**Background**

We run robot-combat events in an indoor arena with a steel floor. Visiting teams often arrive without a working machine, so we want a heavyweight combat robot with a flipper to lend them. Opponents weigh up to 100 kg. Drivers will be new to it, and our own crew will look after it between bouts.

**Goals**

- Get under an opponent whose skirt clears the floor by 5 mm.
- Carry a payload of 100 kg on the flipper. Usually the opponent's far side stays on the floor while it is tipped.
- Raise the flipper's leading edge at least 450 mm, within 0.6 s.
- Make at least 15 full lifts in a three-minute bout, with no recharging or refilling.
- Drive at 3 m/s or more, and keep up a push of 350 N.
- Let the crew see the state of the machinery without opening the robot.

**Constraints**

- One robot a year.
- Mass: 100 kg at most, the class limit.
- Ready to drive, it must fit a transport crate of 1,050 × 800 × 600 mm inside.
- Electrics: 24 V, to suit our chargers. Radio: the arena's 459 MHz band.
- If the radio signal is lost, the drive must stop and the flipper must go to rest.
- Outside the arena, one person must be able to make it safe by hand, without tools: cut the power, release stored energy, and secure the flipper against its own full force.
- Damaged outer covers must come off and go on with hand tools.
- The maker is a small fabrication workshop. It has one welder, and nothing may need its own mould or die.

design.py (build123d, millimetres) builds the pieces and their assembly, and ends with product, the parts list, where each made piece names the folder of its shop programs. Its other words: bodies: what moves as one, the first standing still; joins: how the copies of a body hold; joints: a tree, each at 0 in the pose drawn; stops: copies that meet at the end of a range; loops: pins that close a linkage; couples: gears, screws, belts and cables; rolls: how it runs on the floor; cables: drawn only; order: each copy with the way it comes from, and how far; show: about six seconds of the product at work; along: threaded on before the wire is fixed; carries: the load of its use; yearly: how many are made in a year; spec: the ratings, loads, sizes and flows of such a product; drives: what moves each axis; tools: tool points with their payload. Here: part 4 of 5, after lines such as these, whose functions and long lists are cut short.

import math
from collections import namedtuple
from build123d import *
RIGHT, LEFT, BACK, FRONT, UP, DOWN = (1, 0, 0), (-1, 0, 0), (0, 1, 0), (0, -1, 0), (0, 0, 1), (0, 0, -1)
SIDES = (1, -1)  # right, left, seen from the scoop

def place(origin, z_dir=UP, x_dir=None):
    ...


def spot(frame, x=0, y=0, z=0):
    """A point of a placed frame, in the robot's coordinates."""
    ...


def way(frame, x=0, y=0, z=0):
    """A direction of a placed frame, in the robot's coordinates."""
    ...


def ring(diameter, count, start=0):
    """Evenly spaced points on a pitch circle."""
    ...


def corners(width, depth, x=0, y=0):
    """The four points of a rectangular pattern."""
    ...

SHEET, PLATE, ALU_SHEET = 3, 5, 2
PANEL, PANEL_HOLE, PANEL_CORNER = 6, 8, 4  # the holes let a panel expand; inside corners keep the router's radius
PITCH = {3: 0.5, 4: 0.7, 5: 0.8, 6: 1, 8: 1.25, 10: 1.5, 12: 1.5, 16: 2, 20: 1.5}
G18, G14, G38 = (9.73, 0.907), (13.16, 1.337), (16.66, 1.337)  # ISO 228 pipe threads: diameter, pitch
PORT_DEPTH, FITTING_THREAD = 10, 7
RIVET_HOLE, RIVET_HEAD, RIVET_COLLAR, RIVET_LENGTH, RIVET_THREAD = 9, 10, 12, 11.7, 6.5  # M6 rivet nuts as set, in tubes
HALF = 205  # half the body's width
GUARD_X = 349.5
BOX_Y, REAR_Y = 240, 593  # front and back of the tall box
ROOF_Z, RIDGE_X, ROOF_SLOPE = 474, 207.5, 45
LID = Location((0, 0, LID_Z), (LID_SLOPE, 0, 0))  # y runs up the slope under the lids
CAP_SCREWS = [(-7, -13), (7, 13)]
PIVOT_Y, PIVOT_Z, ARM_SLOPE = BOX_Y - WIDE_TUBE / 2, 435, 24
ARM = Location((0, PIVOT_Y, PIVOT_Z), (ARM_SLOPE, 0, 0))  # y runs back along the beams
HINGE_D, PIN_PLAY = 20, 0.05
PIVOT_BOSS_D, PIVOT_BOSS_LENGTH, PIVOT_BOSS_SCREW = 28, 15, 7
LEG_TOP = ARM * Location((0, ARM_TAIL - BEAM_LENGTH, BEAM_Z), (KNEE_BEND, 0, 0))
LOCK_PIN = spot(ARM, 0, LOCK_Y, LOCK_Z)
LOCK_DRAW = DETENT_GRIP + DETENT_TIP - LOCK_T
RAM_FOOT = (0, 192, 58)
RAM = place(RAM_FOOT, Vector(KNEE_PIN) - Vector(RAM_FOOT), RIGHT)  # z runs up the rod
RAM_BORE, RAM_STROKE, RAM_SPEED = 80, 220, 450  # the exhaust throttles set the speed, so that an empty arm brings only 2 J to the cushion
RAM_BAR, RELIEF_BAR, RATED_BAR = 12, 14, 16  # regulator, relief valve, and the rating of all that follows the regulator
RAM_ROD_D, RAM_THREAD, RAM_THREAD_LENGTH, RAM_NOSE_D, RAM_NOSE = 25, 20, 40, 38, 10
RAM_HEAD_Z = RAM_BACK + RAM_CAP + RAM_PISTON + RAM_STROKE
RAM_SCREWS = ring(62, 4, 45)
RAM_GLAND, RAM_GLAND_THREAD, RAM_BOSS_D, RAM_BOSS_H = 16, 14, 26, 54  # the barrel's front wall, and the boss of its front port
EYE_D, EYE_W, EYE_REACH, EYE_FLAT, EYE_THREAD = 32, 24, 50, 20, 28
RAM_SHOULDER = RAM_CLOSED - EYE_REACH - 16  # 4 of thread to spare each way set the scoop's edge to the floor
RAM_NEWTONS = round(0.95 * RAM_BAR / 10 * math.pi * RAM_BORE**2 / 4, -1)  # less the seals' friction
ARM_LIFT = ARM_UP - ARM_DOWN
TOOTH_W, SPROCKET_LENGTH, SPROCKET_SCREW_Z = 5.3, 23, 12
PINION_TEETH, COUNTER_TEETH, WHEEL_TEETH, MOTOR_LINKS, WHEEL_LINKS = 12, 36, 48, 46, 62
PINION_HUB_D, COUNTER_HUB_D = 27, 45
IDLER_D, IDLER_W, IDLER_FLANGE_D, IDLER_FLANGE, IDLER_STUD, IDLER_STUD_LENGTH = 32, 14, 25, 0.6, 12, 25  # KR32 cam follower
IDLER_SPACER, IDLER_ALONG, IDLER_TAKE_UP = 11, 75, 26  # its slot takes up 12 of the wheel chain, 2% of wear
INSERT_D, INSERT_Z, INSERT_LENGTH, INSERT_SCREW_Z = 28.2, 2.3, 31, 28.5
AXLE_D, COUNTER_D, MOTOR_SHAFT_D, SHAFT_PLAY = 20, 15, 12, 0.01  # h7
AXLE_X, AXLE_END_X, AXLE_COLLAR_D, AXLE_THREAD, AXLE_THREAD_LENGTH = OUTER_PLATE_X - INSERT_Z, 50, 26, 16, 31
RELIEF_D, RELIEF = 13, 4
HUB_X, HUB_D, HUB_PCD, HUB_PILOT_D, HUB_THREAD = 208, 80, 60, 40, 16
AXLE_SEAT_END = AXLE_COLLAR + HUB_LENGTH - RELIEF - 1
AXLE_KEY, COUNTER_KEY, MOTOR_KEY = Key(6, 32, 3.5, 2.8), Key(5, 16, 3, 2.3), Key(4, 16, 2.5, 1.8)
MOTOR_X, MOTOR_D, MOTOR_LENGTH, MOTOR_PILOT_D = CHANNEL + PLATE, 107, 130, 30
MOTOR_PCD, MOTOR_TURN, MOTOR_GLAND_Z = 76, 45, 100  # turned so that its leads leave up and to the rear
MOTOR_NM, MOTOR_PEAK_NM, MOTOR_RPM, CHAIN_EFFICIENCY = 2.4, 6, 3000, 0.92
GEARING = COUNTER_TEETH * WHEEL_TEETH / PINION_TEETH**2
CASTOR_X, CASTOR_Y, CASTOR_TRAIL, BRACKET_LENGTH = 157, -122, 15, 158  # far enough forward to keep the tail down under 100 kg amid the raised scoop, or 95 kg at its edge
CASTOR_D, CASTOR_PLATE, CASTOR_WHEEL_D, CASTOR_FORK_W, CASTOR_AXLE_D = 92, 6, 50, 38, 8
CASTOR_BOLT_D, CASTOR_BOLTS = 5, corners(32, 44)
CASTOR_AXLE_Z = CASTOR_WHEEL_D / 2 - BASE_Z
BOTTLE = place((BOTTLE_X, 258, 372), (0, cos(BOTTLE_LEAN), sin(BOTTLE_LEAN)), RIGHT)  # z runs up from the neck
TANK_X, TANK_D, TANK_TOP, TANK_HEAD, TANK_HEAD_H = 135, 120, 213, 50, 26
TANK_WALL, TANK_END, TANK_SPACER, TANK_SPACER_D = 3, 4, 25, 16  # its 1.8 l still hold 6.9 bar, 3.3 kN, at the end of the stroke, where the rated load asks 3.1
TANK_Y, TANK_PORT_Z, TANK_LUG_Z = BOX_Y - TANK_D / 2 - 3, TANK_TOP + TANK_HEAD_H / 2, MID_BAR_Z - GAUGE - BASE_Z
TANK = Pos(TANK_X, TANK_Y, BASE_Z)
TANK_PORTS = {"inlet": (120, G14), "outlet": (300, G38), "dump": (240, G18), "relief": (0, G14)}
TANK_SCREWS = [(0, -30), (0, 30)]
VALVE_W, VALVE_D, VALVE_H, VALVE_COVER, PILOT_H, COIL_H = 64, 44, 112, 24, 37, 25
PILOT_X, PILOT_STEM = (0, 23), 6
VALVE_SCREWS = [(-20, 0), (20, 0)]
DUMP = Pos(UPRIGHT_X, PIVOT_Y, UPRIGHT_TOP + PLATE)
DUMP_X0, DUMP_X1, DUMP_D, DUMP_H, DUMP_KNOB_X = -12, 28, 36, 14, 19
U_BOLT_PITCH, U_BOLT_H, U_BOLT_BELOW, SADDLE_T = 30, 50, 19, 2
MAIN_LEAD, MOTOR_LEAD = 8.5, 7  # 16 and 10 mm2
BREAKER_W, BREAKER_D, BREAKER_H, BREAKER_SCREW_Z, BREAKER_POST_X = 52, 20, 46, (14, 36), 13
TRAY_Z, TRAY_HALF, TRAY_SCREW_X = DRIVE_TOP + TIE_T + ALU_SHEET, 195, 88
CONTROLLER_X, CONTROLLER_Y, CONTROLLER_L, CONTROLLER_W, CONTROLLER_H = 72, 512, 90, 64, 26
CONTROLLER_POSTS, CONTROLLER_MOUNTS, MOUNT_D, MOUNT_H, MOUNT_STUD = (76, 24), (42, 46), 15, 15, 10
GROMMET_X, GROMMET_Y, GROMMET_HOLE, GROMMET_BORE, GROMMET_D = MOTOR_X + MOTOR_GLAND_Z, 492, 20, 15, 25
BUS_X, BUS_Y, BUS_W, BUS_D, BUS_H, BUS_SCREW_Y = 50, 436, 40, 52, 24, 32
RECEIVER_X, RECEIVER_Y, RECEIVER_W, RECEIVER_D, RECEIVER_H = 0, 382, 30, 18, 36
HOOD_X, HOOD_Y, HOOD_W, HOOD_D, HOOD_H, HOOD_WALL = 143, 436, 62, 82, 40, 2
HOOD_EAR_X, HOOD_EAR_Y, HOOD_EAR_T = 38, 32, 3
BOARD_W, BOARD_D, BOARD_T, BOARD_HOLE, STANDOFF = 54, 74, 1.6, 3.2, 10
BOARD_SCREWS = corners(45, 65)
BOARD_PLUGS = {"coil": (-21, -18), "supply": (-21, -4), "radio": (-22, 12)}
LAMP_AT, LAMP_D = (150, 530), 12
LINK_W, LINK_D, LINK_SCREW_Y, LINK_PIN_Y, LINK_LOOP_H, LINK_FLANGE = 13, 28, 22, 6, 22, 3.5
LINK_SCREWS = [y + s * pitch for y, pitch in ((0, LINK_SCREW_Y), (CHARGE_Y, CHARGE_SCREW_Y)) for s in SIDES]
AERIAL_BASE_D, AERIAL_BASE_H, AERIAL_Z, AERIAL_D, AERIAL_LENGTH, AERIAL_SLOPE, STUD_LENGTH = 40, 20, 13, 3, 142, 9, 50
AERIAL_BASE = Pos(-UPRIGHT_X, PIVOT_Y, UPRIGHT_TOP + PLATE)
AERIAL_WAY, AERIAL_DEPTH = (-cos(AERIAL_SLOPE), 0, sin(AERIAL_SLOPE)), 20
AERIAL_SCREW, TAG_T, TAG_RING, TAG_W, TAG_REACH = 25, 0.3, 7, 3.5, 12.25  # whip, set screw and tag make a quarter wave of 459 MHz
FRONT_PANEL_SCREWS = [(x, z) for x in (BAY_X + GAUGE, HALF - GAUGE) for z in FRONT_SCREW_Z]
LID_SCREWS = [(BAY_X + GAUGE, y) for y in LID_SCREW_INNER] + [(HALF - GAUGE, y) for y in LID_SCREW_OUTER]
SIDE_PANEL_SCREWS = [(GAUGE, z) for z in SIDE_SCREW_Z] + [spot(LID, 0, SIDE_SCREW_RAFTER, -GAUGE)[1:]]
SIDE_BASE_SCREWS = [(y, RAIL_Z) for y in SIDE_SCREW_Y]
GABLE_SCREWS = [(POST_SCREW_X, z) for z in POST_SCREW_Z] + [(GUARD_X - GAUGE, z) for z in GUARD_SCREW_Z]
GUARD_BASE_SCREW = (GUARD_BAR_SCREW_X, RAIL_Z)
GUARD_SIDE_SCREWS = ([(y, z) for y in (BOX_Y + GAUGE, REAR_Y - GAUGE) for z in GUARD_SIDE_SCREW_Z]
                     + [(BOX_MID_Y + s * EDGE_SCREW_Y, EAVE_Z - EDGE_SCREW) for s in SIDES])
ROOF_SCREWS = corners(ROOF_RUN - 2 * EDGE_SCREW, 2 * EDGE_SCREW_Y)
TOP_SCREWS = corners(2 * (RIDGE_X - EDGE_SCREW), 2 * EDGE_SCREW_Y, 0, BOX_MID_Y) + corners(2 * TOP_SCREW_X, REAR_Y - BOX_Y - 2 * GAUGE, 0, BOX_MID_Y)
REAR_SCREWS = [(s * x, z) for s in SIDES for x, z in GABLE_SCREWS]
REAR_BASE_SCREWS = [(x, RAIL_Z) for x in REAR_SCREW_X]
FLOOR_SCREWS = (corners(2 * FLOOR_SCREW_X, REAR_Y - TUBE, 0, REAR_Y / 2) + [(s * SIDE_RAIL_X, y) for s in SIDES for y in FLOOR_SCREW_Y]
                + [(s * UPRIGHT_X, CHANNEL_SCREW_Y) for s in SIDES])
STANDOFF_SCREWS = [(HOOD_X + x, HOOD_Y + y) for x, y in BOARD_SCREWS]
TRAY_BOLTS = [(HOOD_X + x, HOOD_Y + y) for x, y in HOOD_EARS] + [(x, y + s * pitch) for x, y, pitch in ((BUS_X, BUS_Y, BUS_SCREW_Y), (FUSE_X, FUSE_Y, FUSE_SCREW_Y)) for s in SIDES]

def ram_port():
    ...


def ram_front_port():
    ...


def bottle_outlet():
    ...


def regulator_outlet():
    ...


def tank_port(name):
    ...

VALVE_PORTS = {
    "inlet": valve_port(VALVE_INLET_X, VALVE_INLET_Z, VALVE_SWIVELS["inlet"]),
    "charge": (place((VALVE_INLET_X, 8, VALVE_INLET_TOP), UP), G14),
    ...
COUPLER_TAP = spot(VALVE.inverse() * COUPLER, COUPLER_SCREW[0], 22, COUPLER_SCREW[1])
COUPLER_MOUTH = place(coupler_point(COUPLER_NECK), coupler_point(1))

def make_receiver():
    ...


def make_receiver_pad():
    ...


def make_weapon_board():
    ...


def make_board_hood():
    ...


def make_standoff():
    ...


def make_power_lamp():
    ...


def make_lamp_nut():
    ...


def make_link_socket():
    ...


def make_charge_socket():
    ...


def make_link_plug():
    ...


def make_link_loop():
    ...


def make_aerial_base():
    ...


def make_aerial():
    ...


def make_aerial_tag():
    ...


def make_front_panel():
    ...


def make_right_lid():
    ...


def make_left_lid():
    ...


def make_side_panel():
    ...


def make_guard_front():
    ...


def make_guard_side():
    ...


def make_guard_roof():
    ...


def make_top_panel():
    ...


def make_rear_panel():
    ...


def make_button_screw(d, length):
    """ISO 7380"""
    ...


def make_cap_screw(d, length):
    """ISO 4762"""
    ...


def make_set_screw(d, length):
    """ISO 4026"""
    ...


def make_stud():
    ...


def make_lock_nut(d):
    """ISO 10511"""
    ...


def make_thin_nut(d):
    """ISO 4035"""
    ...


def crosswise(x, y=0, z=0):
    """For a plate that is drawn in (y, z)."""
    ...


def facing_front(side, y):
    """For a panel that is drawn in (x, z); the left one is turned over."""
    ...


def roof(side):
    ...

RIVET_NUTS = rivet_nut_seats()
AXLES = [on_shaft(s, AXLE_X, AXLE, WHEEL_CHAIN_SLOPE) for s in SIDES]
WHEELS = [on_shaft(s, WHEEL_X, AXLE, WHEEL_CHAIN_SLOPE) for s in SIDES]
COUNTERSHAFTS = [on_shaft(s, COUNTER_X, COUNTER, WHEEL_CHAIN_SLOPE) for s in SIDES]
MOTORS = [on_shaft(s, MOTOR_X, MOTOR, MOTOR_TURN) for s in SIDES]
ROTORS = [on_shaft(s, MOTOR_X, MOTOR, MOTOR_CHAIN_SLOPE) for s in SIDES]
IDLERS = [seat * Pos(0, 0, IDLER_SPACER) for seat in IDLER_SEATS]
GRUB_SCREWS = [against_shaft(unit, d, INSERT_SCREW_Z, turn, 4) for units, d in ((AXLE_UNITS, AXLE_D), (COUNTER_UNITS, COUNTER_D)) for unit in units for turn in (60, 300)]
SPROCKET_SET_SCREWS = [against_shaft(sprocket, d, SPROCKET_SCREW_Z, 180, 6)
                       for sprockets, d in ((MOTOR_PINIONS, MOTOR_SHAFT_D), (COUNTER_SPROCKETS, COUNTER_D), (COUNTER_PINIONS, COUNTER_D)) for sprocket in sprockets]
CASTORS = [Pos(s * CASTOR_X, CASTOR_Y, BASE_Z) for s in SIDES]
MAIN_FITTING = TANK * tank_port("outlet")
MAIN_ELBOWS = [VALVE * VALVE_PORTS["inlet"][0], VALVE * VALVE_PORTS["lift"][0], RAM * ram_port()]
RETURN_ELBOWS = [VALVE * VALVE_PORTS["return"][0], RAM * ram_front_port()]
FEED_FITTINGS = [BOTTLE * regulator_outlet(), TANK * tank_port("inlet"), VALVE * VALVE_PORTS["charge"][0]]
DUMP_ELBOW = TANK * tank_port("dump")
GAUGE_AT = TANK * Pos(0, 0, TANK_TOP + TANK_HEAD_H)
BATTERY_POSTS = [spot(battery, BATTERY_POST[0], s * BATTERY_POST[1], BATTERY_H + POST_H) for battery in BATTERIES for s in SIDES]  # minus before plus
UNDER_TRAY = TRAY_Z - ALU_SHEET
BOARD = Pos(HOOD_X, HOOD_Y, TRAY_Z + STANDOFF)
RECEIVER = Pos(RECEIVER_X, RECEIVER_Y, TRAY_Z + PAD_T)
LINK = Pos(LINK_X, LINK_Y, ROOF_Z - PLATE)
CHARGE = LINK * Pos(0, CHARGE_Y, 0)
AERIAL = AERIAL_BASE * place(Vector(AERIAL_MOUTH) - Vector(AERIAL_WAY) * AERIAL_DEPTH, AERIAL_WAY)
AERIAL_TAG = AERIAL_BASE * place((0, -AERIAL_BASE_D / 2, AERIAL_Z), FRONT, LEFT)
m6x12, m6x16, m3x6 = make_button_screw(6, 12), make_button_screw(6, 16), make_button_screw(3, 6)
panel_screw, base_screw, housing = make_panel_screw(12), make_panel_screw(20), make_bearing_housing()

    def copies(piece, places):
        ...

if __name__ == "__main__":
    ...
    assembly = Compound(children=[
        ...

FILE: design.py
        Pos(RECEIVER_X, RECEIVER_Y, TRAY_Z) * make_receiver_pad(),  # Receiver pad-1
        RECEIVER * make_receiver(),  # Receiver-1
        *copies(make_standoff(), [Pos(x, y, TRAY_Z) for x, y in STANDOFF_SCREWS]),  # Standoff
        *copies(m3x6, [place((x, y, UNDER_TRAY), DOWN) for x, y in STANDOFF_SCREWS]),  # Standoff screw
        BOARD * make_weapon_board(),  # Weapon board-1
        *copies(m3x6, [BOARD * Pos(x, y, BOARD_T) for x, y in BOARD_SCREWS]),  # Board screw
        Pos(HOOD_X, HOOD_Y, TRAY_Z) * make_board_hood(),  # Board hood-1
        *copies(make_cap_screw(4, 12), [Pos(x, y, TRAY_Z + HOOD_EAR_T) for x, y in TRAY_BOLTS]),  # Tray bolt
        *copies(make_lock_nut(4), [place((x, y, UNDER_TRAY), DOWN) for x, y in TRAY_BOLTS]),  # Tray nut
        Pos(*LAMP_AT, TRAY_Z) * make_power_lamp(),  # Power lamp-1
        place((*LAMP_AT, UNDER_TRAY), DOWN) * make_lamp_nut(),  # Lamp nut-1
        LINK * make_link_socket(),  # Link socket-1
        CHARGE * make_charge_socket(),  # Charge socket-1
        *copies(make_button_screw(3, 8), [LINK * place((0, y, -LINK_FLANGE), DOWN) for y in LINK_SCREWS]),  # Link screw
        LINK * make_link_plug(),  # Link plug-1
        LINK * Pos(0, 0, PLATE + PANEL + 1) * make_link_loop(),  # Link loop-1
        AERIAL_BASE * make_aerial_base(),  # Aerial base-1
        *copies(make_stud(), [AERIAL_BASE * Pos(x, y, STUD_LENGTH - 5) for x, y in CAP_SCREWS]),  # Aerial stud
        *copies(make_lock_nut(5), [AERIAL_BASE * Pos(x, y, AERIAL_BASE_H) for x, y in CAP_SCREWS]),  # Aerial nut
        AERIAL * make_aerial(),  # Aerial-1
        AERIAL_BASE * place((0, -AERIAL_D / 2 - AERIAL_SCREW, AERIAL_Z), FRONT) * make_set_screw(4, AERIAL_SCREW),  # Aerial set screw-1
        AERIAL_TAG * make_aerial_tag(),  # Aerial tag-1
        AERIAL_TAG * Pos(0, 0, TAG_T) * make_thin_nut(4),  # Tag nut-1

        *copies(make_front_panel(), [facing_front(s, -PANEL / 2) for s in SIDES]),  # Front panel
        *copies(panel_screw, [place((s * x, -PANEL, z), FRONT) for s in SIDES for x, z in FRONT_PANEL_SCREWS]),  # Front panel screw
        *copies(make_side_panel(), [crosswise(s * (HALF + PANEL / 2)) for s in SIDES]),  # Side panel
        *copies(panel_screw, [place((s * (HALF + PANEL), y, z), (s, 0, 0)) for s in SIDES for y, z in SIDE_PANEL_SCREWS]),  # Side panel screw
        *copies(base_screw, [place((s * (HALF + PANEL), y, z), (s, 0, 0)) for s in SIDES for y, z in SIDE_BASE_SCREWS]),  # Side base screw
        LID * Pos(0, 0, PANEL / 2) * make_right_lid(),  # Right lid-1
        LID * place((0, 0, PANEL / 2), DOWN, LEFT) * make_left_lid(),  # Left lid-1
        *copies(panel_screw, [LID * Pos(x, y, PANEL) for x, y in LID_SCREWS + [(-x, y) for x, y in LID_SCREWS[1:]]]),  # Lid screw
        *copies(make_guard_front(), [facing_front(s, BOX_Y - PANEL / 2) for s in SIDES]),  # Guard front
        *copies(panel_screw, [place((s * x, BOX_Y - PANEL, z), FRONT) for s in SIDES for x, z in GABLE_SCREWS]),  # Guard front screw
        *copies(base_screw, [place((s * GUARD_BASE_SCREW[0], BOX_Y - PANEL, GUARD_BASE_SCREW[1]), FRONT) for s in SIDES]),  # Guard base screw
        *copies(make_guard_side(), [crosswise(s * (GUARD_X + PANEL / 2)) for s in SIDES]),  # Guard side
        *copies(panel_screw, [place((s * (GUARD_X + PANEL), y, z), (s, 0, 0)) for s in SIDES for y, z in GUARD_SIDE_SCREWS]),  # Guard side screw
        *copies(make_guard_roof(), [roof(s) * Pos(0, 0, PANEL / 2) for s in SIDES]),  # Guard roof
        *copies(panel_screw, [roof(s) * Pos(x, y, PANEL) for s in SIDES for x, y in ROOF_SCREWS]),  # Roof screw
        Pos(0, 0, ROOF_Z + PANEL / 2) * make_top_panel(),  # Top panel-1
        *copies(panel_screw, [Pos(x, y, ROOF_Z + PANEL) for x, y in TOP_SCREWS]),  # Top screw
        facing_front(1, REAR_Y + PANEL / 2) * make_rear_panel(),  # Rear panel-1
        *copies(panel_screw, [place((x, REAR_Y + PANEL, z), BACK) for x, z in REAR_SCREWS]),  # Rear screw
        *copies(base_screw, [place((x, REAR_Y + PANEL, z), BACK) for x, z in REAR_BASE_SCREWS]),  # Rear base screw
    ])


# ================================================================ the product
def some(name, count, first=1):
    return [f"{name}-{k}" for k in range(first, first + count)]


def share(name, count, n):
    """The copies of the n-th side or unit, where each has so many."""
    return some(name, count, (n - 1) * count + 1)


def made(material, finish, *names):
    return {name: {"folder": name.lower().replace(" ", "_").replace("-", "_"), "material": material, "finish": finish} for name in names}


def standard(size, *names):
    return {name: {"bought": size, "finish": "zinc steel"} for name in names}


def bought(description, material, finish, grams, *threads, **more):
    return {"bought": description, "material": material, "finish": finish, "grams": grams, **({"threads": list(threads)} if threads else {}), **more}


def thread(male, size, start, end):
    d, pitch = size if isinstance(size, tuple) else (size, PITCH[size])
    return {"male": male, "d": d, "pitch": pitch, "from": list(start), "to": list(end)}


def port_thread(size, frame):
    return thread(False, size, spot(frame), spot(frame, z=-PORT_DEPTH))


def stub_thread(size, frame=Location()):
    return thread(True, size, spot(frame), spot(frame, z=-FITTING_THREAD))


def welds(*pairs):
    """MIG seams of 2.5 leg; those that lie under a panel are dressed flush."""
    return [[a, b, "weld"] for a, others in pairs for b in others]


def put(names, coming_from, travel, **more):
    return {"put": [names] if isinstance(names, str) else names, "from": list(coming_from), "travel": travel, **more}


def first(*names):
    return {"put": list(names)}


def group(name, *steps):
    return {"group": name, "steps": list(steps)}


def cable(d, finish, start, leaving, *rest, bodies=()):
    """From start, leaving that way, through the points to the last, which it reaches going the way given after it."""
    points, arriving = [start, *rest[:-1]], rest[-1]
    units = [(Vector(b) - Vector(a)).normalized() for a, b in zip(points, points[1:])]
    ways = [Vector(leaving), *[a + b for a, b in zip(units, units[1:])], Vector(arriving)]
    on = bodies or ["frame"] * len(points)
    return {"d": d, "finish": finish, "through": [[body, list(p), list(w.normalized())] for body, p, w in zip(on, points, ways)]}


def hose(d, finish, collet, *rest, **more):
    """A tube from one push-in collet, through the points, into another."""
    return cable(d, finish, spot(collet), way(collet, z=1), *rest[:-1], spot(rest[-1]), way(rest[-1], z=-1), **more)


STEEL, BRIGHT = "structural steel S355", "bright steel"
RAM_UNIT = f"pneumatic cylinder {RAM_BORE} x {RAM_STROKE}, double-acting, cushioned, {RATED_BAR} bar, G3/8, rod M20x1.5"
MOTOR_UNIT = "brushed permanent-magnet DC motor 24 V 750 W, 3000 rpm, shaft 12"
AXLE_UNIT, COUNTER_UNIT = (f"two-bolt flange unit with sealed ball bearing, bore {d}, {size} pattern" for size, d in (("UCFL204", AXLE_D), ("UCFL202", COUNTER_D)))
WHEEL_UNIT = "pneumatic wheel 3.00-4, 260 across, diamond tread, on a one-piece bolt-on steel rim with 4 holes on PCD 60"
CASTOR_UNIT = "swivel castor, twin 50 mm wheels, double ball race, round plate 92, 150 kg"
BOTTLE_UNIT = "CO2 bottle 1.7 l, 1.1 kg fill, 250 bar, with shut-off valve and burst disc"
VALVE_UNIT = "5/2 solenoid valve G3/8, pilot operated, spring return, 16 bar, coil 24 V DC 8 W"
GAUGE_UNIT = "low-profile dial pressure gauge 40 mm, 16 bar, rear stub G1/8"
COUPLER_UNIT = "self-sealing charging coupler on bracket, push-in 8 mm, 16 bar"
DUMP_UNIT = "quarter-turn dump valve, push-in 6 mm, 16 bar"
BREAKER_UNIT = "thermal circuit breaker 100 A, 48 V DC, with reset button"
FUSE_UNIT = "surface-mount fuse holder, 32 V, screw terminals, with a 3 A blade fuse ISO 8820-3"
LINK_UNIT = "removable power link 200 A: two-pole plug with a sleeved copper loop"
IDLER_UNIT = "cam follower KR32 with sealed needle bearing, roller 32 x 14, stud M12x1.5"
LOCK_UNIT = "detent pin 16 x 80 with sprung ball and pull ring, stainless, 120 kN in double shear"
LAMP_UNIT = "red LED power light, 24 V 20 mA, M12x1 barrel"
STRAIGHT_12, ELBOW_12 = "push-in fitting G3/8, 12 mm tube, 16 bar", "push-in elbow G3/8, 12 mm tube, swivelling, 16 bar"
STRAIGHT_8, ELBOW_6 = "push-in fitting G1/4, 8 mm tube, 16 bar", "push-in elbow G1/8, 6 mm tube, swivelling, 16 bar"
ELBOW_8 = "push-in elbow G3/8, 8 mm tube, swivelling, 16 bar"
SIDE_NAMES = {1: "right", 2: "left"}

pieces = {
    **made(STEEL, "steel", "Front bar", "Rear bar", "Right side rail", "Left side rail", "Channel rail", "Ram bar", "Guard bar", "Castor bracket",
           "Ram lug", "Cord lug", "Upright", "Upright strut", "Upright cap", "Pivot boss", "Inner drive plate", "Outer drive plate", "Tie bar", "Box post", "Guard post",
           "Mid bar", "Top bar", "Edge strip", "Link plate", "Corner brace", "Upright stay", "Right outer post", "Left outer post", "Right inner post",
           "Left inner post", "Right outer rafter", "Left outer rafter", "Right inner rafter", "Left inner rafter", "Arm beam", "Arm leg", "Arm chord",
           "Arm lattice", "Hinge sleeve", "Knee boss", "Motor plate", "Bottle cradle", "Battery spacer", "U-bolt saddle",
           "Tail skid", "Lock post", "Lock lug", "Lock sleeve", "Counter spacer", "Idler spacer", "Hose guard"),
    **made(STEEL, "black paint", "Battery bar"),
    **made(STEEL, "#4a423c steel", "Arm strip", "Scoop", "Cord fairlead"),
    **made("steel C45", BRIGHT, "Hinge pin", "Knee pin", "Foot pin", "Axle", "Countershaft"),
    **made("phosphor bronze", "bronze", "Hinge bush", "Rod eye"),
    **made("aluminium 7075-T6", "aluminium", "Wheel hub"),
    **made("aluminium 5052-H32", "aluminium", "Floor", "Battery tray", "Electronics tray"),
    **made("PC", "clear", "Front panel", "Side panel", "Right lid", "Left lid", "Guard front", "Guard side", "Guard roof", "Top panel", "Rear panel"),
    **made("rubber EPDM", "black rubber", "Battery pad", "Battery chock", "Receiver pad"),
    **made("foam", "black rubber", "Battery bar pad", "Battery side pad"),
    **made("acetal (POM)", "white plastic", "Aerial base"),
    **made("stainless spring steel 301", "stainless steel", "Aerial"),
    **made("PETG", "white plastic", "Board hood"),
    **made("FR4", "green plastic", "Weapon board"),
    **{name: bought(f"flanged button head screw ISO 7380-2, M6 x {length}, with nylon locking patch", "steel", "zinc steel", grams, thread(True, 6, (0, 0, 0), (0, 0, -length)))
       for length, grams, names in ((12, 4.5, ("Front panel screw", "Side panel screw", "Lid screw", "Guard front screw", "Guard side screw", "Roof screw", "Top screw", "Rear screw")),
                                    (20, 5.9, ("Side base screw", "Guard base screw", "Rear base screw"))) for name in names},
    "Rivet nut": bought("blind rivet nut M6, reduced head, sheet 0.5-3, steel", "steel", "zinc steel", 3.4,
                        thread(False, 6, (0, 0, RIVET_THREAD - RIVET_LENGTH), (0, 0, -RIVET_LENGTH)), set=True),
    # Screws without a lock nut or a patch are set with medium thread-locker, which joins doesn't list
    **standard("ISO7380 M6x8", "Tray screw"),
    **standard("ISO7380 M6x12", "Foot screw", "Cradle head screw", "Tank screw"),
    **standard("ISO7380 M6x16", "Floor screw", "Cradle foot screw", "Sprocket screw"),
    **standard("ISO7380 M6x40", "Tank foot screw"),
    **standard("ISO7380 M4x8", "Breaker screw"),
    **standard("ISO7380 M3x6", "Standoff screw", "Board screw"),
    **standard("ISO7380 M3x8", "Link screw"),
    **standard("ISO4762 M4x12", "Coupler screw", "Tray bolt"),
    **standard("ISO4762 M5x16", "Dump screw"),
    **standard("ISO4762 M6x20", "Ram head screw"),
    **standard("ISO4762 M6x130", "Battery bolt"),
    **standard("ISO4762 M8x16", "Rim screw"),
    **standard("ISO4762 M8x25", "Motor bolt"),
    **standard("ISO10642 M6x16", "Motor screw"),
    **standard("ISO4017 M5x30", "Castor bolt"),
    **standard("ISO4017 M10x30", "Bearing bolt"),
    **standard(f"ISO4026 M4x{AERIAL_SCREW}", "Aerial set screw"),
    **standard("ISO4026 M5x6", "Sprocket set screw"),
    **standard("ISO4026 M6x4", "Grub screw"),
    **standard("ISO4026 M4x4", "Hinge set screw"),
    **standard(f"ROD M5x{STUD_LENGTH}", "Aerial stud"),
    **standard("ISO10511 M4", "Tray nut", "Mount nut"),
    **standard("ISO10511 M5", "Aerial nut"),
    **standard("ISO10511 M6", "U-bolt nut"),
    **standard("ISO10511 M8", "Motor nut"),
    **standard("ISO10511 M10", "Bearing nut"),
    **standard("ISO10511 M16", "Axle nut"),
    **standard("ISO4035 M4", "Tag nut"),
    **standard("ISO4035 M6", "Saddle nut"),
    **standard("ISO4035 M12x1.5", "Idler nut"),
    **standard("ISO4035 M20x1.5", "Rod nut"),
    **standard("ISO7089 M8", "Motor washer"),
    **standard("ISO7089 M12", "Idler washer"),
    **standard("ISO7089 M16", "Axle washer"),
    "Circlip": bought("shaft circlip DIN 471 16 x 1, groove 15.2 x 1.1", "spring steel", "blackened steel", 0.7, flexible=True),
    "Hinge circlip": bought("shaft circlip DIN 471 20 x 1.2, groove 19 x 1.3", "spring steel", "blackened steel", 1.3, flexible=True),
    "U-bolt washer": bought("large or penny washer ISO7093 M6, 18 x 1.6, zinc steel", "steel", "zinc steel", 2.8),
    "Lock pin": bought(LOCK_UNIT, "stainless steel 304", "stainless steel", 169.2),
    "Lock ring": bought(LOCK_UNIT, "stainless steel 304", "stainless steel", 4.9),
    "Idler stud": bought(IDLER_UNIT, "bearing steel 100Cr6", BRIGHT, 38, thread(True, IDLER_STUD, (0, 0, -IDLER_SPACER), (0, 0, -IDLER_STUD_LENGTH))),
    "Idler roller": bought(IDLER_UNIT, "bearing steel 100Cr6", BRIGHT, 62),
    **{name: bought(f"parallel key DIN6885 A {key.w} x {key.w} x {key.length}, steel C45", "steel C45", BRIGHT, grams)
       for name, key, grams in (("Axle key", AXLE_KEY, 9), ("Counter key", COUNTER_KEY, 3), ("Motor key", MOTOR_KEY, 2))},
    "Axle bearing": bought(AXLE_UNIT, "cast iron", "dark grey paint", 388),
    "Counter bearing": bought(COUNTER_UNIT, "cast iron", "dark grey paint", 400),
    **{name: bought(unit, "bearing steel 100Cr6", BRIGHT, grams, *[thread(False, 6, (x * d / INSERT_D, y * d / INSERT_D, INSERT_SCREW_Z), (x, y, INSERT_SCREW_Z))
                                                                    for x, y in ring(INSERT_D, 3, 60)[::2]])
       for name, unit, d, grams in (("Axle bearing ring", AXLE_UNIT, AXLE_D, 72), ("Counter bearing ring", COUNTER_UNIT, COUNTER_D, 90))},
    **{name: bought(f"sprocket 06B-1, {teeth} teeth, bore {d} H7 with keyway and M5 set screw hole", "steel C45", "blackened steel", grams,
                    thread(False, 5, (-d / 2, 0, SPROCKET_SCREW_Z), (-hub_d / 2, 0, SPROCKET_SCREW_Z)))
       for name, teeth, d, hub_d, grams in (("Motor pinion", PINION_TEETH, MOTOR_SHAFT_D, PINION_HUB_D, 95), ("Counter pinion", PINION_TEETH, COUNTER_D, PINION_HUB_D, 85),
                                            ("Counter sprocket", COUNTER_TEETH, COUNTER_D, COUNTER_HUB_D, 550))},
    "Wheel sprocket": bought(f"plate sprocket 06B-1, {WHEEL_TEETH} teeth, bore {HUB_PILOT_D}, 4 holes on PCD {HUB_PCD}", "steel C45", "blackened steel", 610),
    "Motor chain": bought(f"roller chain 06B-1, simplex, {MOTOR_LINKS} pitches", "steel", "blackened steel", 180),
    "Wheel chain": bought(f"roller chain 06B-1, simplex, {WHEEL_LINKS} pitches", "steel", "blackened steel", 250),
    "Motor": bought(MOTOR_UNIT, "steel", "black paint", 3660, *[thread(False, 6, (x, y, 0), (x, y, 14)) for x, y in ring(MOTOR_PCD, 4)]),
    "Motor rotor": bought(MOTOR_UNIT, "steel", BRIGHT, 140),
    "Rim": bought(WHEEL_UNIT, "steel", "grey paint", 800),
    "Tyre": bought(WHEEL_UNIT, "rubber", "black rubber", 1040),
    "Castor plate": bought(CASTOR_UNIT, "steel", "zinc steel", 290, *[thread(False, CASTOR_BOLT_D, (x, y, 0), (x, y, -CASTOR_PLATE)) for x, y in CASTOR_BOLTS]),
    "Crush sleeve": bought("steel spacer sleeve 12 x 5.5 x 20", "steel", "zinc steel", 12),
    "Castor fork": bought(CASTOR_UNIT, "steel", "zinc steel", 380),
    "Castor wheel": bought(CASTOR_UNIT, "PA6", "#dcdcd6 plastic", 80),
    "Ram barrel": bought(RAM_UNIT, "aluminium", "#77776a paint", 1110, port_thread(G38, ram_port()), port_thread(G38, ram_front_port()),
                         *[thread(False, 6, (x, y, RAM_HEAD_Z + RAM_GLAND), (x, y, RAM_HEAD_Z + RAM_GLAND - RAM_GLAND_THREAD)) for x, y in RAM_SCREWS]),
    "Ram head": bought(RAM_UNIT, "aluminium", "black paint", 180),
    "Ram rod": bought(RAM_UNIT, "steel", "chrome", 1400, thread(True, RAM_THREAD, (0, 0, RAM_SHOULDER), (0, 0, RAM_SHOULDER + RAM_THREAD_LENGTH))),
    "Bottle": bought(BOTTLE_UNIT, "aluminium", "#c8301c paint", 2900),
    "Bottle valve": bought(BOTTLE_UNIT, "brass", "brass", 280, port_thread(G14, bottle_outlet())),
    "Bottle knob": bought(BOTTLE_UNIT, "PA6", "black plastic", 30),
    "Regulator": bought(f"CO2 regulator {RAM_BAR} bar, G1/4, with high-side relief", "aluminium", "black paint", 220, stub_thread(G14, bottle_outlet()), port_thread(G14, regulator_outlet())),
    "Bottle band": bought("bolted band clamp 104 to 112, 28 wide", "stainless steel", "stainless steel", 130, flexible=True),
    "Buffer tank": bought("air reservoir 1.8 l, 16 bar, upright, with ported head", "aluminium", "black paint", 1150,
                          *[port_thread(size, tank_port(name)) for name, (_, size) in TANK_PORTS.items()], port_thread(G18, Pos(0, 0, TANK_TOP + TANK_HEAD_H)),
                          *[thread(False, 6, (x, y, TANK_SPACER), (x, y, TANK_SPACER + 14)) for x, y in TANK_SCREWS],
                          thread(False, 6, (0, BOX_Y - TANK_Y, TANK_LUG_Z), (0, BOX_Y - TANK_Y - 11, TANK_LUG_Z))),
    "Tank spacer": bought(f"aluminium spacer sleeve {TANK_SPACER_D} x 6.6 x {TANK_SPACER}", "aluminium", "aluminium", 11),
    "Gauge": bought(GAUGE_UNIT, "steel", "black paint", 55, stub_thread(G18)),
    "Relief valve": bought(f"safety relief valve G1/4, set to {RELIEF_BAR} bar", "brass", "nickel", 35, stub_thread(G14)),
    "Silencer": bought("sintered exhaust silencer G3/8 with throttle needle and lock nut, 16 bar", "bronze", "bronze", 35, stub_thread(G38)),
    "Firing valve": bought(VALVE_UNIT, "aluminium", "#d8d2bc paint", 750, *[port_thread(size, frame) for frame, size in VALVE_PORTS.values()],
                           *[thread(False, 6, (x, y, 0), (x, y, 12)) for x, y in VALVE_SCREWS], thread(False, 4, COUPLER_TAP, Vector(COUPLER_TAP) + (0, 10, 0)),
                           *[thread(False, 8, (x, 0, VALVE_H), (x, 0, VALVE_H - PILOT_STEM - 2)) for x in PILOT_X]),
    "Valve pilot": bought(VALVE_UNIT, "PBT-GF30", "white plastic", 30, thread(True, 8, (0, 0, 0), (0, 0, -PILOT_STEM)), thread(True, 8, (0, 0, PILOT_H), (0, 0, PILOT_H + PILOT_STEM))),
    "Valve coil": bought(VALVE_UNIT, "copper", "black plastic", 90, thread(False, 8, (PILOT_X[1], 0, 0), (PILOT_X[1], 0, PILOT_STEM + 2))),
    "Valve plug": bought(VALVE_UNIT, "PA6", "#6f7074 plastic", 20, thread(False, 8, (PILOT_X[0], 0, 0), (PILOT_X[0], 0, PILOT_STEM + 2))),
    "Coupler stem": bought(COUPLER_UNIT, "PA6-GF30", "#33332f plastic", 35, port_thread(G14, COUPLER_MOUTH)),
    "Coupler sleeve": bought(COUPLER_UNIT, "steel", "nickel", 80, stub_thread(G14)),
    "Coupler collet": bought(COUPLER_UNIT, "acetal (POM)", "#3f6fd8 plastic", 2),
    "Main fitting": bought(STRAIGHT_12, "brass", "black plastic", 25, stub_thread(G38)),
    "Main fitting collet": bought(STRAIGHT_12, "acetal (POM)", "#3f6fd8 plastic", 1),
    "Main elbow": bought(ELBOW_12, "brass", "black plastic", 35, stub_thread(G38)),
    "Main elbow collet": bought(ELBOW_12, "acetal (POM)", "#3f6fd8 plastic", 1),
    "Return elbow": bought(ELBOW_8, "brass", "black plastic", 26, stub_thread(G38)),
    "Return collet": bought(ELBOW_8, "acetal (POM)", "#3f6fd8 plastic", 1),
    "Feed fitting": bought(STRAIGHT_8, "brass", "nickel", 16, stub_thread(G14)),
    "Feed collet": bought(STRAIGHT_8, "acetal (POM)", "#3f6fd8 plastic", 1),
    "Dump elbow": bought(ELBOW_6, "brass", "black plastic", 10, stub_thread(G18)),
    "Dump collet": bought(ELBOW_6, "acetal (POM)", "#3f6fd8 plastic", 1),
    "Dump valve": bought(DUMP_UNIT, "aluminium", "#d8505a paint", 50),
    "Dump knob": bought(DUMP_UNIT, "PA6", "#d8505a plastic", 3),
    "U-bolt": bought(f"U-bolt M6, legs {U_BOLT_PITCH} apart", "steel", "zinc steel", 34,
                     *[thread(True, 6, (x, y, -U_BOLT_BELOW), (x, y, 12)) for x, y in ring(U_BOLT_PITCH, 2)]),
    "Battery": bought("sealed lead-acid battery 12 V 12 Ah, high rate, M5 posts, 151 x 98 x 95", "ABS", "black plastic", 3800),
    "Breaker": bought(BREAKER_UNIT, "PBT-GF30", "#d8d2bc plastic", 120, *[thread(False, 4, (0, 0, z), (0, -9, z)) for z in BREAKER_SCREW_Z]),
    "Breaker button": bought(BREAKER_UNIT, "PA6", "#e0482c plastic", 2),
    "Terminal boot": bought("insulating terminal boot for M5 and M6 posts, 16 mm2 cable", "rubber", "black rubber", 2, flexible=True),

    "Speed controller": bought("reversible motor speed controller 6 to 30 V, 120 A, with current limit and timed fold-back, fan-cooled, radio input with failsafe",
                               "aluminium", "dark grey paint", 260,
                               *[thread(False, 4, (x, y, 0), (x, y, MOUNT_STUD + 2)) for x, y in corners(*CONTROLLER_MOUNTS)]),
    "Rubber mount": bought("rubber buffer mount 15 x 15 M4, two studs 10 mm", "rubber", "black rubber", 8,
                           thread(True, 4, (0, 0, MOUNT_H), (0, 0, MOUNT_H + MOUNT_STUD)), thread(True, 4, (0, 0, 0), (0, 0, -MOUNT_STUD))),
    "Fuse holder": bought(FUSE_UNIT, "PA6", "black plastic", 16),
    "Fuse": bought(FUSE_UNIT, "PA6", "#8a4fb0 plastic", 1.4),
    "Grommet": bought("rubber grommet for a 20 mm hole, 20 x 15, 2 mm panel", "rubber", "black rubber", 2, flexible=True),
    "Bus block": bought("two-pole power distribution block 250 A, 5 ways a pole", "PA6", "black plastic", 130),
    "Receiver": bought("radio control receiver 459 MHz, 6 channels, with failsafe and coaxial aerial lead, 5 V", "ABS", "#9a9ca2 plastic", 30),
    "Standoff": bought(f"hexagon standoff M3 x {STANDOFF}, female-female, 5.5 across flats, brass", "brass", "brass", 1.6, thread(False, 3, (0, 0, 0), (0, 0, STANDOFF))),
    "Power lamp": bought(LAMP_UNIT, "PC", "red plastic", 8, thread(True, (LAMP_D, 1), (0, 0, 0), (0, 0, -24))),
    "Lamp nut": bought("panel nut M12x1", "brass", "nickel", 2, thread(False, (LAMP_D, 1), (0, 0, 0), (0, 0, 2.5))),
    "Aerial tag": bought("solder tag M4, straight", "brass, tinned", "tinned", 0.15),
    "Charge socket": bought("two-pole charging socket 32 V, flanged, with sunk contacts and a 5 A fuse", "PA6", "black plastic", 16),
    "Link socket": bought("two-pole panel socket 200 A for a removable link", "PA6", "black plastic", 30),
    "Link plug": bought(LINK_UNIT, "PA6", "#6b5f52 plastic", 22),
    "Link loop": bought(LINK_UNIT, "copper", "white plastic", 8),
}
pieces["Upright cap"]["threads"] = [thread(False, 5, (x, y, PLATE), (x, y, 0)) for x, y in CAP_SCREWS]
pieces["Pivot boss"]["threads"] = [thread(False, 4, (PIVOT_BOSS_D / 2, 0, PIVOT_BOSS_SCREW), (HINGE_D / 2, 0, PIVOT_BOSS_SCREW))]
pieces["Rod eye"]["threads"] = [thread(False, RAM_THREAD, (0, 0, -EYE_REACH), (0, 0, EYE_THREAD - EYE_REACH))]
pieces["Axle"]["threads"] = [thread(True, AXLE_THREAD, (0, 0, AXLE_SEAT_END + RELIEF), (0, 0, AXLE_SEAT_END + AXLE_THREAD_LENGTH))]

bodies = {
    "frame": ["Front bar-1"],
    "arm": [*some("Arm beam", 2), *some("Arm leg", 2), "Arm strip-1", *some("Arm chord", 2), *some("Arm lattice", 2), "Scoop-1", "Hinge sleeve-1",
            *some("Knee boss", 2), *some("Hinge bush", 2), "Knee pin-1", "Circlip-1", *some("Lock lug", 2), "Lock sleeve-1", "Cord fairlead-2"],
    "ram barrel": ["Ram barrel-1", "Ram head-1", *some("Ram head screw", 4), "Main elbow-3", "Main elbow collet-3", "Return elbow-2", "Return collet-2"],
    "ram rod": ["Ram rod-1", "Rod nut-1", "Rod eye-1"],
    "link": ["Link plug-1", "Link loop-1"],
    "lock pin": ["Lock pin-1", "Lock ring-1"],
    "dump knob": ["Dump knob-1"],
    "bottle knob": ["Bottle knob-1"],
}
joints = [
    {"name": "lift", "type": "hinge", "on": "frame", "moves": "arm", "at": [0, PIVOT_Y, PIVOT_Z], "axis": LEFT, "range": [0, ARM_LIFT], "after": {"lock": LOCK_DRAW}},
    {"name": "ram swing", "type": "hinge", "on": "frame", "moves": "ram barrel", "at": RAM_FOOT, "axis": LEFT},
    {"name": "ram", "type": "slide", "on": "ram barrel", "moves": "ram rod", "at": RAM_FOOT, "axis": way(RAM, z=1), "range": [0, RAM_STROKE], "after": {"lock": LOCK_DRAW}},
    {"name": "lock", "type": "slide", "on": "frame", "moves": "lock pin", "at": LOCK_PIN, "axis": LEFT, "range": [0, LOCK_DRAW], "loose": True},  # drawn last before a bout
    {"name": "link", "type": "slide", "on": "frame", "moves": "link", "at": spot(LINK), "axis": UP, "range": [0, 30], "loose": True},  # its sprung contacts grip it
    {"name": "dump", "type": "hinge", "on": "frame", "moves": "dump knob", "at": spot(DUMP, DUMP_KNOB_X), "axis": UP, "range": [0, 90],
     "holds_by": ["Dump knob-1", "Dump valve-1"]},
    {"name": "shut-off", "type": "hinge", "on": "frame", "moves": "bottle knob", "at": spot(BOTTLE), "axis": way(BOTTLE, z=1), "range": [0, 540],
     "holds_by": ["Bottle knob-1", "Bottle valve-1"]},  # it screws its spindle on and off the seat inside the valve
]
couples, drives = [], [{"joint": "ram", "by": ["Ram barrel-1", "Ram rod-1"], "rated": RAM_NEWTONS, "peak": RAM_NEWTONS, "speed": RAM_SPEED}]
joins = [*[["Hinge sleeve-1", bush, "press"] for bush in some("Hinge bush", 2)],
         *[[f"Rivet nut-{k}", member, "crimp"] for k, (member, _) in enumerate(RIVET_NUTS, 1)],
         *[[f"Terminal boot-{k}", owner, "press"] for k, owner in enumerate(["Battery-1"] * 2 + ["Battery-2"] * 2 + ["Breaker-1"] * 2, 1)],
         *[[band, other, "clamp"] for band in some("Bottle band", 2) for other in ("Bottle-1", "Bottle cradle-1")],
         ["Battery bar pad-1", "Battery bar-1", "glue"], ["Battery side pad-1", "Battery tray-1", "glue"],
         ["Receiver pad-1", "Electronics tray-1", "glue"], ["Receiver pad-1", "Receiver-1", "glue"],
         *[["Battery pad-1", other, "glue"] for other in ["Battery tray-1", *some("Battery chock", 3)]],
         ["Fuse-1", "Fuse holder-1", "press"],  # pushed in by hand, and pulled out again: sprung contacts grip its blades
         *[[grommet, "Electronics tray-1", "snap"] for grommet in some("Grommet", 2)],
         *welds(("Cord lug-1", ["Channel rail-1"]), ("Cord fairlead-1", ["Front bar-1"]), ("Cord fairlead-2", ["Arm strip-1"]), ("Rear bar-1", some("Tail skid", 2)),
                ("Lock post-1", ["Channel rail-2", "Upright strut-2"]), ("Lock sleeve-1", some("Lock lug", 2)),
                ("Ram bar-1", some("Channel rail", 2) + some("Ram lug", 2)), ("Mid bar-1", some("Box post", 2) + some("Upright", 2)),
                ("Link plate-1", ["Top bar-1", "Edge strip-1"]), ("Hose guard-1", ["Top bar-1", "Upright-1"]), ("Corner brace-1", ["Box post-2", "Top bar-1"]), ("Upright stay-1", ["Box post-1", "Upright-1"]))]

for n, side in SIDE_NAMES.items():
    Side, s = side.capitalize(), SIDES[n - 1]
    rail, beam = f"{Side} side rail-1", f"Arm beam-{n}"
    bodies[f"{side} wheel"] = [*[f"{name}-{n}" for name in ("Axle", "Axle key", "Wheel hub", "Wheel sprocket", "Axle washer", "Axle nut", "Rim", "Tyre")],
                               *share("Sprocket screw", 4, n), *share("Rim screw", 4, n), *share("Axle bearing ring", 2, n), *share("Grub screw", 4, n)]
    bodies[f"{side} countershaft"] = [*[f"{name}-{n}" for name in ("Countershaft", "Counter sprocket", "Counter spacer", "Counter pinion")], *share("Counter key", 2, n),
                                      *share("Counter bearing ring", 2, n), *share("Grub screw", 4, n + 2), f"Sprocket set screw-{n + 2}", f"Sprocket set screw-{n + 4}"]
    bodies[f"{side} rotor"] = [f"{name}-{n}" for name in ("Motor rotor", "Motor key", "Motor pinion", "Sprocket set screw")]
    bodies[f"{side} idler"] = [f"Idler roller-{n}"]
    bodies[f"{side} castor fork"], bodies[f"{side} castor wheel"] = [f"Castor fork-{n}"], [f"Castor wheel-{n}"]
    joints += [{"name": f"{side} {name}", "type": "hinge", "on": "frame", "moves": f"{side} {name}", "at": spot(frames[n - 1]), "axis": RIGHT}
               for name, frames in (("wheel", WHEELS), ("countershaft", COUNTERSHAFTS), ("rotor", ROTORS), ("idler", IDLERS))]
    joints += [{"name": f"{side} swivel", "type": "hinge", "on": "frame", "moves": f"{side} castor fork", "at": spot(CASTORS[n - 1]), "axis": UP},
               {"name": f"{side} castor", "type": "hinge", "on": f"{side} castor fork", "moves": f"{side} castor wheel",
                "at": spot(CASTORS[n - 1], 0, CASTOR_TRAIL, CASTOR_AXLE_Z), "axis": RIGHT}]
    couples += [{"follows": f"{side} countershaft", "drive": f"{side} wheel", "between": [f"Counter pinion-{n}", f"Wheel sprocket-{n}"], "belt": f"Wheel chain-{n}"},
                {"follows": f"{side} rotor", "drive": f"{side} countershaft", "between": [f"Motor pinion-{n}", f"Counter sprocket-{n}"], "belt": f"Motor chain-{n}"}]
    drives.append({"joint": f"{side} wheel", "by": [f"Motor-{n}", f"Motor rotor-{n}"], "rated": round(MOTOR_NM * GEARING * CHAIN_EFFICIENCY),
                   "peak": round(MOTOR_PEAK_NM * GEARING * CHAIN_EFFICIENCY), "speed": 6 * MOTOR_RPM / GEARING})
    joins += welds(
        (rail, ["Front bar-1", "Rear bar-1", f"Guard bar-{n}", f"Outer drive plate-{n}", f"Box post-{n}"]),
        (f"Channel rail-{n}", ["Front bar-1", "Rear bar-1", f"Upright-{n}", f"Inner drive plate-{n}"]),
        ("Front bar-1", [f"Castor bracket-{n}", f"{Side} outer post-1", f"{Side} inner post-1"]),
        ("Rear bar-1", [f"Box post-{n + 2}", f"Guard post-{n + 2}", f"Inner drive plate-{n}"]),
        (f"Guard bar-{n}", [f"Guard post-{n}", f"Box post-{n}"]),
        (f"Upright-{n}", [f"Upright cap-{n}", f"Pivot boss-{n}", f"{Side} inner rafter-1", "Top bar-1"]),
        (f"Upright strut-{n}", [f"Upright-{n}", f"Channel rail-{n}"]), (f"Upright cap-{n}", ["Top bar-1"]),
        (f"Inner drive plate-{n}", some("Tie bar", 2)), (f"Outer drive plate-{n}", some("Tie bar", 2)),
        ("Top bar-1", [f"Box post-{n}", f"Edge strip-{n}"]), ("Top bar-2", [f"Box post-{n + 2}", f"Edge strip-{n}"]),
        (f"Edge strip-{n + 2}", [f"Guard post-{n}", f"Guard post-{n + 2}"]),
        (f"{Side} outer rafter-1", [f"{Side} outer post-1", f"Box post-{n}"]), (f"{Side} inner rafter-1", [f"{Side} inner post-1"]),
        (beam, [f"Arm leg-{n}", "Arm strip-1", "Hinge sleeve-1", f"Knee boss-{n}", f"Arm lattice-{n}", f"Lock lug-{n}"]),
        (f"Arm leg-{n}", ["Scoop-1", f"Knee boss-{n}"]),
        (f"Arm chord-{n}", ["Hinge sleeve-1", f"Knee boss-{n}", f"Arm lattice-{n}"]))


# ---------------------------------------------------------------- order of assembly
def both_sides(steps):
    """steps(n, outward, inward) for the right side, then for the left."""
    return [step for n, s in zip(SIDE_NAMES, SIDES) for step in steps(n, (s, 0, 0), (-s, 0, 0))]


def thread_in(names, *moves):
    """Put in by several straight moves, listed from its place outward."""
    return {"put": [names] if isinstance(names, str) else names, "path": [list(move) for move in moves]}


def scaled(direction, length):
    return [length * v for v in direction]


def frame_side(n, out, inward):
    Side = SIDE_NAMES[n].capitalize()
    return [put(f"Guard bar-{n}", out, 30), put(f"Castor bracket-{n}", FRONT, 30), put(f"Upright-{n}", UP, 30), put(f"Upright cap-{n}", UP, 20),
            put(f"Upright strut-{n}", (0, -1, 1), 30), put(f"Pivot boss-{n}", out, 30), put([f"Inner drive plate-{n}", f"Outer drive plate-{n}"], UP, 240),
            *[put(post, UP, 30) for post in (f"Box post-{n}", f"Box post-{n + 2}", f"Guard post-{n}", f"Guard post-{n + 2}", f"{Side} outer post-1", f"{Side} inner post-1")],
            *[put(f"{Side} {which} rafter-1", way(LID, z=1), 200) for which in ("outer", "inner")], put(f"Edge strip-{n + 2}", out, 60),
            put(f"Tail skid-{n}", DOWN, 30)]


def bearing_unit(name, k, off_plate, through_plate, first_bolt):
    return [thread_in([f"{name}-{k}", f"{name} ring-{k}"], scaled(off_plate, 10), scaled(BACK, 260)),
            put(some("Bearing bolt", 2, first_bolt), through_plate, 35), put(some("Bearing nut", 2, first_bolt), off_plate, 20)]


def run_down(name, places, numbers):
    return [put(f"{name}-{k}", way(places[k - 1], z=1), 12) for k in numbers]


def shafts_and_motor(n, out, inward):
    steps = []
    for name, first_bolt in (("Axle bearing", 4 * n - 3), ("Counter bearing", 4 * n + 5)):
        steps += bearing_unit(name, 2 * n - 1, out, inward, first_bolt) + bearing_unit(name, 2 * n, inward, out, first_bolt + 2)
    return steps + [
        put([f"Axle-{n}", f"Countershaft-{n}"], out, 240),
        *run_down("Grub screw", GRUB_SCREWS, [first_screw + k for first_screw in (4 * n - 3, 4 * n + 5) for k in range(4)]),
        thread_in([f"Axle key-{n}", f"Counter key-{2 * n}"], way(AXLES[n - 1], x=10), scaled(out, 160)),
        put(f"Counter spacer-{n}", inward, 36), thread_in(f"Counter key-{2 * n - 1}", way(AXLES[n - 1], x=15), scaled(BACK, 100)),
        put(f"Counter sprocket-{n}", inward, 24), put(f"Counter pinion-{n}", out, 30), *run_down("Sprocket set screw", SPROCKET_SET_SCREWS, [n + 2, n + 4]),
        group(f"motor {n}", first(f"Motor-{n}", f"Motor rotor-{n}"), put(f"Motor plate-{n}", inward, 40), put(share("Motor screw", 4, n), inward, 20),
              put(f"Motor key-{n}", way(ROTORS[n - 1], x=1), 10), put(f"Motor pinion-{n}", inward, 30), *run_down("Sprocket set screw", SPROCKET_SET_SCREWS, [n])),
        thread_in(f"@motor {n}", scaled(FRONT, 104), scaled(UP, 150), scaled(BACK, 350)),
        put(share("Motor washer", 4, n), out, 170), put(share("Motor bolt", 4, n), out, 170), put(share("Motor nut", 4, n), inward, 15),
        {"put": [f"Motor chain-{n}"], "in_place": "threaded"}]  # closed by a joining link


def wheel(n, out, inward):
    """The wheel's chain is tightened by pushing the idler along its slot; its nut is reached from behind, as are those of the motor plate."""
    return [put(f"Idler spacer-{n}", out, 20), put([f"Idler stud-{n}", f"Idler roller-{n}"], out, 40), put(f"Idler washer-{n}", inward, 15), put(f"Idler nut-{n}", inward, 15),
            group(f"hub {n}", first(f"Wheel hub-{n}"), put(f"Wheel sprocket-{n}", inward, 20), put(share("Sprocket screw", 4, n), inward, 20)),
            put(f"@hub {n}", out, 160), put(f"Axle washer-{n}", out, 40), put(f"Axle nut-{n}", out, 40), {"put": [f"Wheel chain-{n}"], "in_place": "threaded"},
            put([f"Rim-{n}", f"Tyre-{n}"], out, 140), put(share("Rim screw", 4, n), out, 40),
            put([f"Castor plate-{n}", f"Castor fork-{n}", f"Castor wheel-{n}"], DOWN, 30), put(share("Crush sleeve", 4, n), FRONT, 70),
            put(share("Castor bolt", 4, n), UP, 40)]


def controller(n, out, inward):
    return [group(f"controller {n}", first(f"Speed controller-{n}"), put(share("Rubber mount", 4, n), DOWN, 20)),
            put(f"@controller {n}", UP, 30), put(share("Mount nut", 4, n), DOWN, 20)]


def side_armour(n, out, inward):
    return [put(f"Side panel-{n}", out, 160), put(share("Side panel screw", len(SIDE_PANEL_SCREWS), n) + share("Side base screw", len(SIDE_BASE_SCREWS), n), out, 25),
            put(f"Guard front-{n}", out, 160), put(share("Guard front screw", len(GABLE_SCREWS), n) + [f"Guard base screw-{n}"], FRONT, 25),
            put(f"Guard side-{n}", out, 30), put(share("Guard side screw", len(GUARD_SIDE_SCREWS), n), out, 20),
            put(f"Guard roof-{n}", way(roof(out[0]), z=1), 30), put(share("Roof screw", len(ROOF_SCREWS), n), way(roof(out[0]), z=1), 20)]


def screw_in(frame, *names):
    return put(list(names), way(frame, z=1), 20)


LID_UP, LID_DOWN = way(LID, z=1), way(LID, z=-1)
order = [
    # the frame is welded
    first("Front bar-1"),
    put(["Right side rail-1", "Left side rail-1", *some("Channel rail", 2)], BACK, 30), put("Rear bar-1", BACK, 30),
    put("Ram bar-1", UP, 40), put(some("Ram lug", 2), FRONT, 60), put(["Cord lug-1", "Cord fairlead-1"], UP, 20), *both_sides(frame_side),
    put("Lock post-1", RIGHT, 30),
    put(some("Tie bar", 2), UP, 160), put("Mid bar-1", BACK, 60), put("Upright stay-1", UP, 60),
    *[put(member, UP, 40) for member in some("Top bar", 2) + some("Edge strip", 2)],
    put("Link plate-1", UP, 20), put("Hose guard-1", FRONT, 60), thread_in("Corner brace-1", scaled(BACK, 30), scaled(DOWN, 60), scaled(BACK, 360)),
    # the panels are clamped on and their holes spotted through; then the frame is drilled and tapped, and its rivet nuts are set
    *[put(f"Rivet nut-{k}", way(at, z=1), 15) for k, (_, at) in enumerate(RIVET_NUTS, 1)],
    # drive
    *both_sides(shafts_and_motor),
    # battery tray
    put("Battery tray-1", RIGHT, 560), put("Battery pad-1", UP, 220), put(["Breaker-1", "Breaker button-1"], UP, 60), put(some("Breaker screw", 2), BACK, 20),
    put(some("Battery chock", 3), UP, 220), put("Battery side pad-1", UP, 220), put(some("Terminal boot", 2, 5), UP, 30),
    # ram and arm
    group("ram", first("Ram barrel-1", "Ram head-1", "Ram rod-1"), put(some("Ram head screw", 4), way(RAM, z=1), 20),
          put("Rod nut-1", way(RAM, z=1), 40),
          put("Rod eye-1", way(RAM, z=1), 40), screw_in(MAIN_ELBOWS[2], "Main elbow-3", "Main elbow collet-3"),
          screw_in(RETURN_ELBOWS[1], "Return elbow-2", "Return collet-2")),
    put("@ram", way(RAM, z=1), 300), put("Foot pin-1", RIGHT, 60), put("Circlip-2", LEFT, 10),
    group("arm", first("Arm strip-1"), put(some("Arm beam", 2), way(ARM, z=-1), 30), put(some("Arm leg", 2), way(LEG_TOP, y=-1), 30), put("Scoop-1", DOWN, 30),
          put(["Hinge sleeve-1", *some("Knee boss", 2)], way(ARM, y=0.3, z=-1), 40), put(some("Lock lug", 2), way(ARM, z=-1), 30),
          put(some("Arm chord", 2), way(ARM, z=-1), 30), put("Lock sleeve-1", LEFT, 90), put("Cord fairlead-2", way(ARM, z=1), 20),
          *both_sides(lambda n, out, inward: [put(f"Arm lattice-{n}", out, 20), put(f"Hinge bush-{n}", out, 30)])),
    put("@arm", UP, 200), put("Hinge pin-1", RIGHT, 190), put("Hinge circlip-1", LEFT, 10), put(some("Hinge set screw", 2), DOWN, 12),
    put("Knee pin-1", RIGHT, 100), put("Circlip-1", LEFT, 10),
    # floor, wheels and gas system
    put("Floor-1", DOWN, 50), put(some("Floor screw", len(FLOOR_SCREWS)), DOWN, 20), *both_sides(wheel),
    group("tank", first("Buffer tank-1"), screw_in(TANK * tank_port("relief"), "Relief valve-1"),
          screw_in(MAIN_FITTING, "Main fitting-1", "Main fitting collet-1"), screw_in(FEED_FITTINGS[1], "Feed fitting-2", "Feed collet-2")),
    put(some("Tank spacer", 2), UP, 30), thread_in("@tank", (0, -2, 1), scaled(RIGHT, 300)), put(some("Tank foot screw", 2), DOWN, 45),
    thread_in("Tank screw-1", scaled(BACK, 35), scaled(UP, 100), scaled(BACK, 360)), screw_in(GAUGE_AT, "Gauge-1"),
    screw_in(DUMP_ELBOW, "Dump elbow-1", "Dump collet-1"),
    group("valve", first("Firing valve-1", *some("Valve pilot", 2), "Valve coil-1", "Valve plug-1"), put(some("Silencer", 2), BACK, 20),
          *[screw_in(MAIN_ELBOWS[k], f"Main elbow-{k + 1}", f"Main elbow collet-{k + 1}") for k in (0, 1)],
          screw_in(RETURN_ELBOWS[0], "Return elbow-1", "Return collet-1"), screw_in(FEED_FITTINGS[2], "Feed fitting-3", "Feed collet-3"),
          put(["Coupler stem-1", "Coupler sleeve-1", "Coupler collet-1"], FRONT, 20), put("Coupler screw-1", FRONT, 30)),
    thread_in("@valve", scaled(LEFT, 6), scaled(UP, 320)), put(some("Foot screw", 2), DOWN, 20),
    thread_in("Bottle cradle-1", scaled(UP, 30), scaled(FRONT, 100), scaled(UP, 300)), put(["Cradle foot screw-1", "Cradle head screw-1"], UP, 20),
    group("bottle", first("Bottle-1", "Bottle valve-1", "Bottle knob-1"), put("Regulator-1", LEFT, 20), screw_in(FEED_FITTINGS[0], "Feed fitting-1", "Feed collet-1")),
    put("@bottle", way(BOTTLE, z=1), 480), {"put": some("Bottle band", 2), "in_place": "opened"},
    put(["Dump valve-1", "Dump knob-1"], UP, 30), put(some("Dump screw", 2), UP, 20),
    # electrics
    group("electronics", first("Electronics tray-1"), put(some("Grommet", 2), UP, 10), *both_sides(controller), put(some("Standoff", 4), UP, 10),
          put(some("Standoff screw", 4), DOWN, 10), put("Weapon board-1", UP, 20), put(some("Board screw", 4), UP, 10),
          put(["Board hood-1", "Bus block-1", "Fuse holder-1", "Fuse-1"], UP, 45), put(some("Tray bolt", len(TRAY_BOLTS)), UP, 45), put(some("Tray nut", len(TRAY_BOLTS)), DOWN, 12),
          put("Receiver pad-1", UP, 10), put("Receiver-1", UP, 10), put("Power lamp-1", UP, 30), put("Lamp nut-1", DOWN, 30)),
    thread_in("@electronics", scaled(UP, 72), scaled(RIGHT, 600)), put(some("Tray screw", 4), UP, 20),
    put(["Link socket-1", "Charge socket-1"], DOWN, 30), thread_in(some("Link screw", len(LINK_SCREWS)), scaled(DOWN, 40), scaled(BACK, 360)),
    put(some("Aerial stud", 2), UP, 20), put("Aerial base-1", UP, 55), put(some("Aerial nut", 2), UP, 30), put("Aerial-1", AERIAL_WAY, 30), put("Aerial set screw-1", FRONT, 25),
    put("Aerial tag-1", FRONT, 15), put("Tag nut-1", FRONT, 15),
    # the batteries go in last, through the roof, and their hold-down through the right guard; between bouts they are charged in place
    thread_in("Battery-2", scaled(UP, 50), scaled(RIGHT, 130), scaled(UP, 350)), thread_in("Battery-1", scaled(UP, 105), scaled(LEFT, 30), scaled(UP, 300)),
    put(some("Terminal boot", 4), UP, 20),
    *both_sides(lambda n, out, inward: [thread_in(f"Battery spacer-{n}", scaled(UP, 110), scaled(inward, 150), scaled(UP, 300))]),
    group("hold-down", first("Battery bar-1"), put("Battery bar pad-1", DOWN, 10)), thread_in("@hold-down", scaled(UP, 25), scaled(RIGHT, 580)),
    *both_sides(lambda n, out, inward: [thread_in(f"Battery bolt-{n}", scaled(UP, 132), scaled(inward, 150), scaled(UP, 300))]),
    # armour
    *both_sides(side_armour),
    thread_in(["Right lid-1", "Left lid-1"], scaled(LID_UP, 8), way(LID, y=-300)), put(some("Lid screw", 2 * len(LID_SCREWS) - 1), LID_UP, 20),
    group("cord anchor", first("U-bolt-1"), put(some("Saddle nut", 2), LID_DOWN, 35), put("U-bolt saddle-1", LID_DOWN, 30)),
    put("@cord anchor", LID_UP, 30), *[thread_in(names, scaled(LID_DOWN, 15), scaled(LEFT, 40), way(LID, y=-100)) for names in ("U-bolt washer-1", some("U-bolt nut", 2))],
    put(some("Front panel", 2), FRONT, 180), put(some("Front panel screw", 2 * len(FRONT_PANEL_SCREWS)), FRONT, 20),
    put("Rear panel-1", BACK, 30), put(some("Rear screw", len(REAR_SCREWS)) + some("Rear base screw", len(REAR_BASE_SCREWS)), BACK, 25), put("Top panel-1", UP, 30), put(some("Top screw", len(TOP_SCREWS)), UP, 20),
    put(["Lock pin-1", "Lock ring-1"], LEFT, 100), put(["Link plug-1", "Link loop-1"], UP, 30),
]


# ---------------------------------------------------------------- cables, hoses and cord
def bus_way(pole, k):
    return (BUS_X + pole * BUS_W / 4, BUS_Y + (k - 2) * BUS_D / 5, TRAY_Z + BUS_H)


def controller_post(n, outer, rear):
    s = SIDES[n - 1]
    return (s * (CONTROLLER_X + (outer - 0.5) * CONTROLLER_POSTS[0]), CONTROLLER_Y + (rear - 0.5) * CONTROLLER_POSTS[1], TRAY_Z + MOUNT_H + CONTROLLER_H / 2 + 6)


def receiver_pin(x):
    return spot(RECEIVER, x, 0, RECEIVER_H)


def board_plug(name, y=0):
    return spot(BOARD, BOARD_PLUGS[name][0], BOARD_PLUGS[name][1] + y, BOARD_T)


def motor_leads(n, out, inward):
    s, gland = out[0], MOTORS[n - 1] * Pos(MOTOR_D / 2, 0, MOTOR_GLAND_Z)
    return [cable(MOTOR_LEAD, finish, controller_post(n, 1, rear), UP, (s * (131 + 4 * rear), 497 + 12 * rear, 366 + 8 * rear),
                  (s * (GROMMET_X + shift), GROMMET_Y, TRAY_Z + 22), (s * (GROMMET_X + shift), GROMMET_Y, TRAY_Z - 4), spot(gland, z=shift), way(gland, x=-1))
            for finish, rear, shift in ((YELLOW, 0, -3.6), (BLUE, 1, 3.6))]


RED, BLACK, YELLOW, BLUE, WHITE = "red rubber", "black rubber", "#e8c030 rubber", "#2f6fc8 rubber", "#e6e6e2 rubber"
PLUS, MINUS = 1, -1
RIGHT_MINUS, RIGHT_PLUS, LEFT_MINUS, LEFT_PLUS = BATTERY_POSTS
LINK_IN, LINK_OUT = (spot(LINK, 0, -s * LINK_PIN_Y, -18) for s in SIDES)
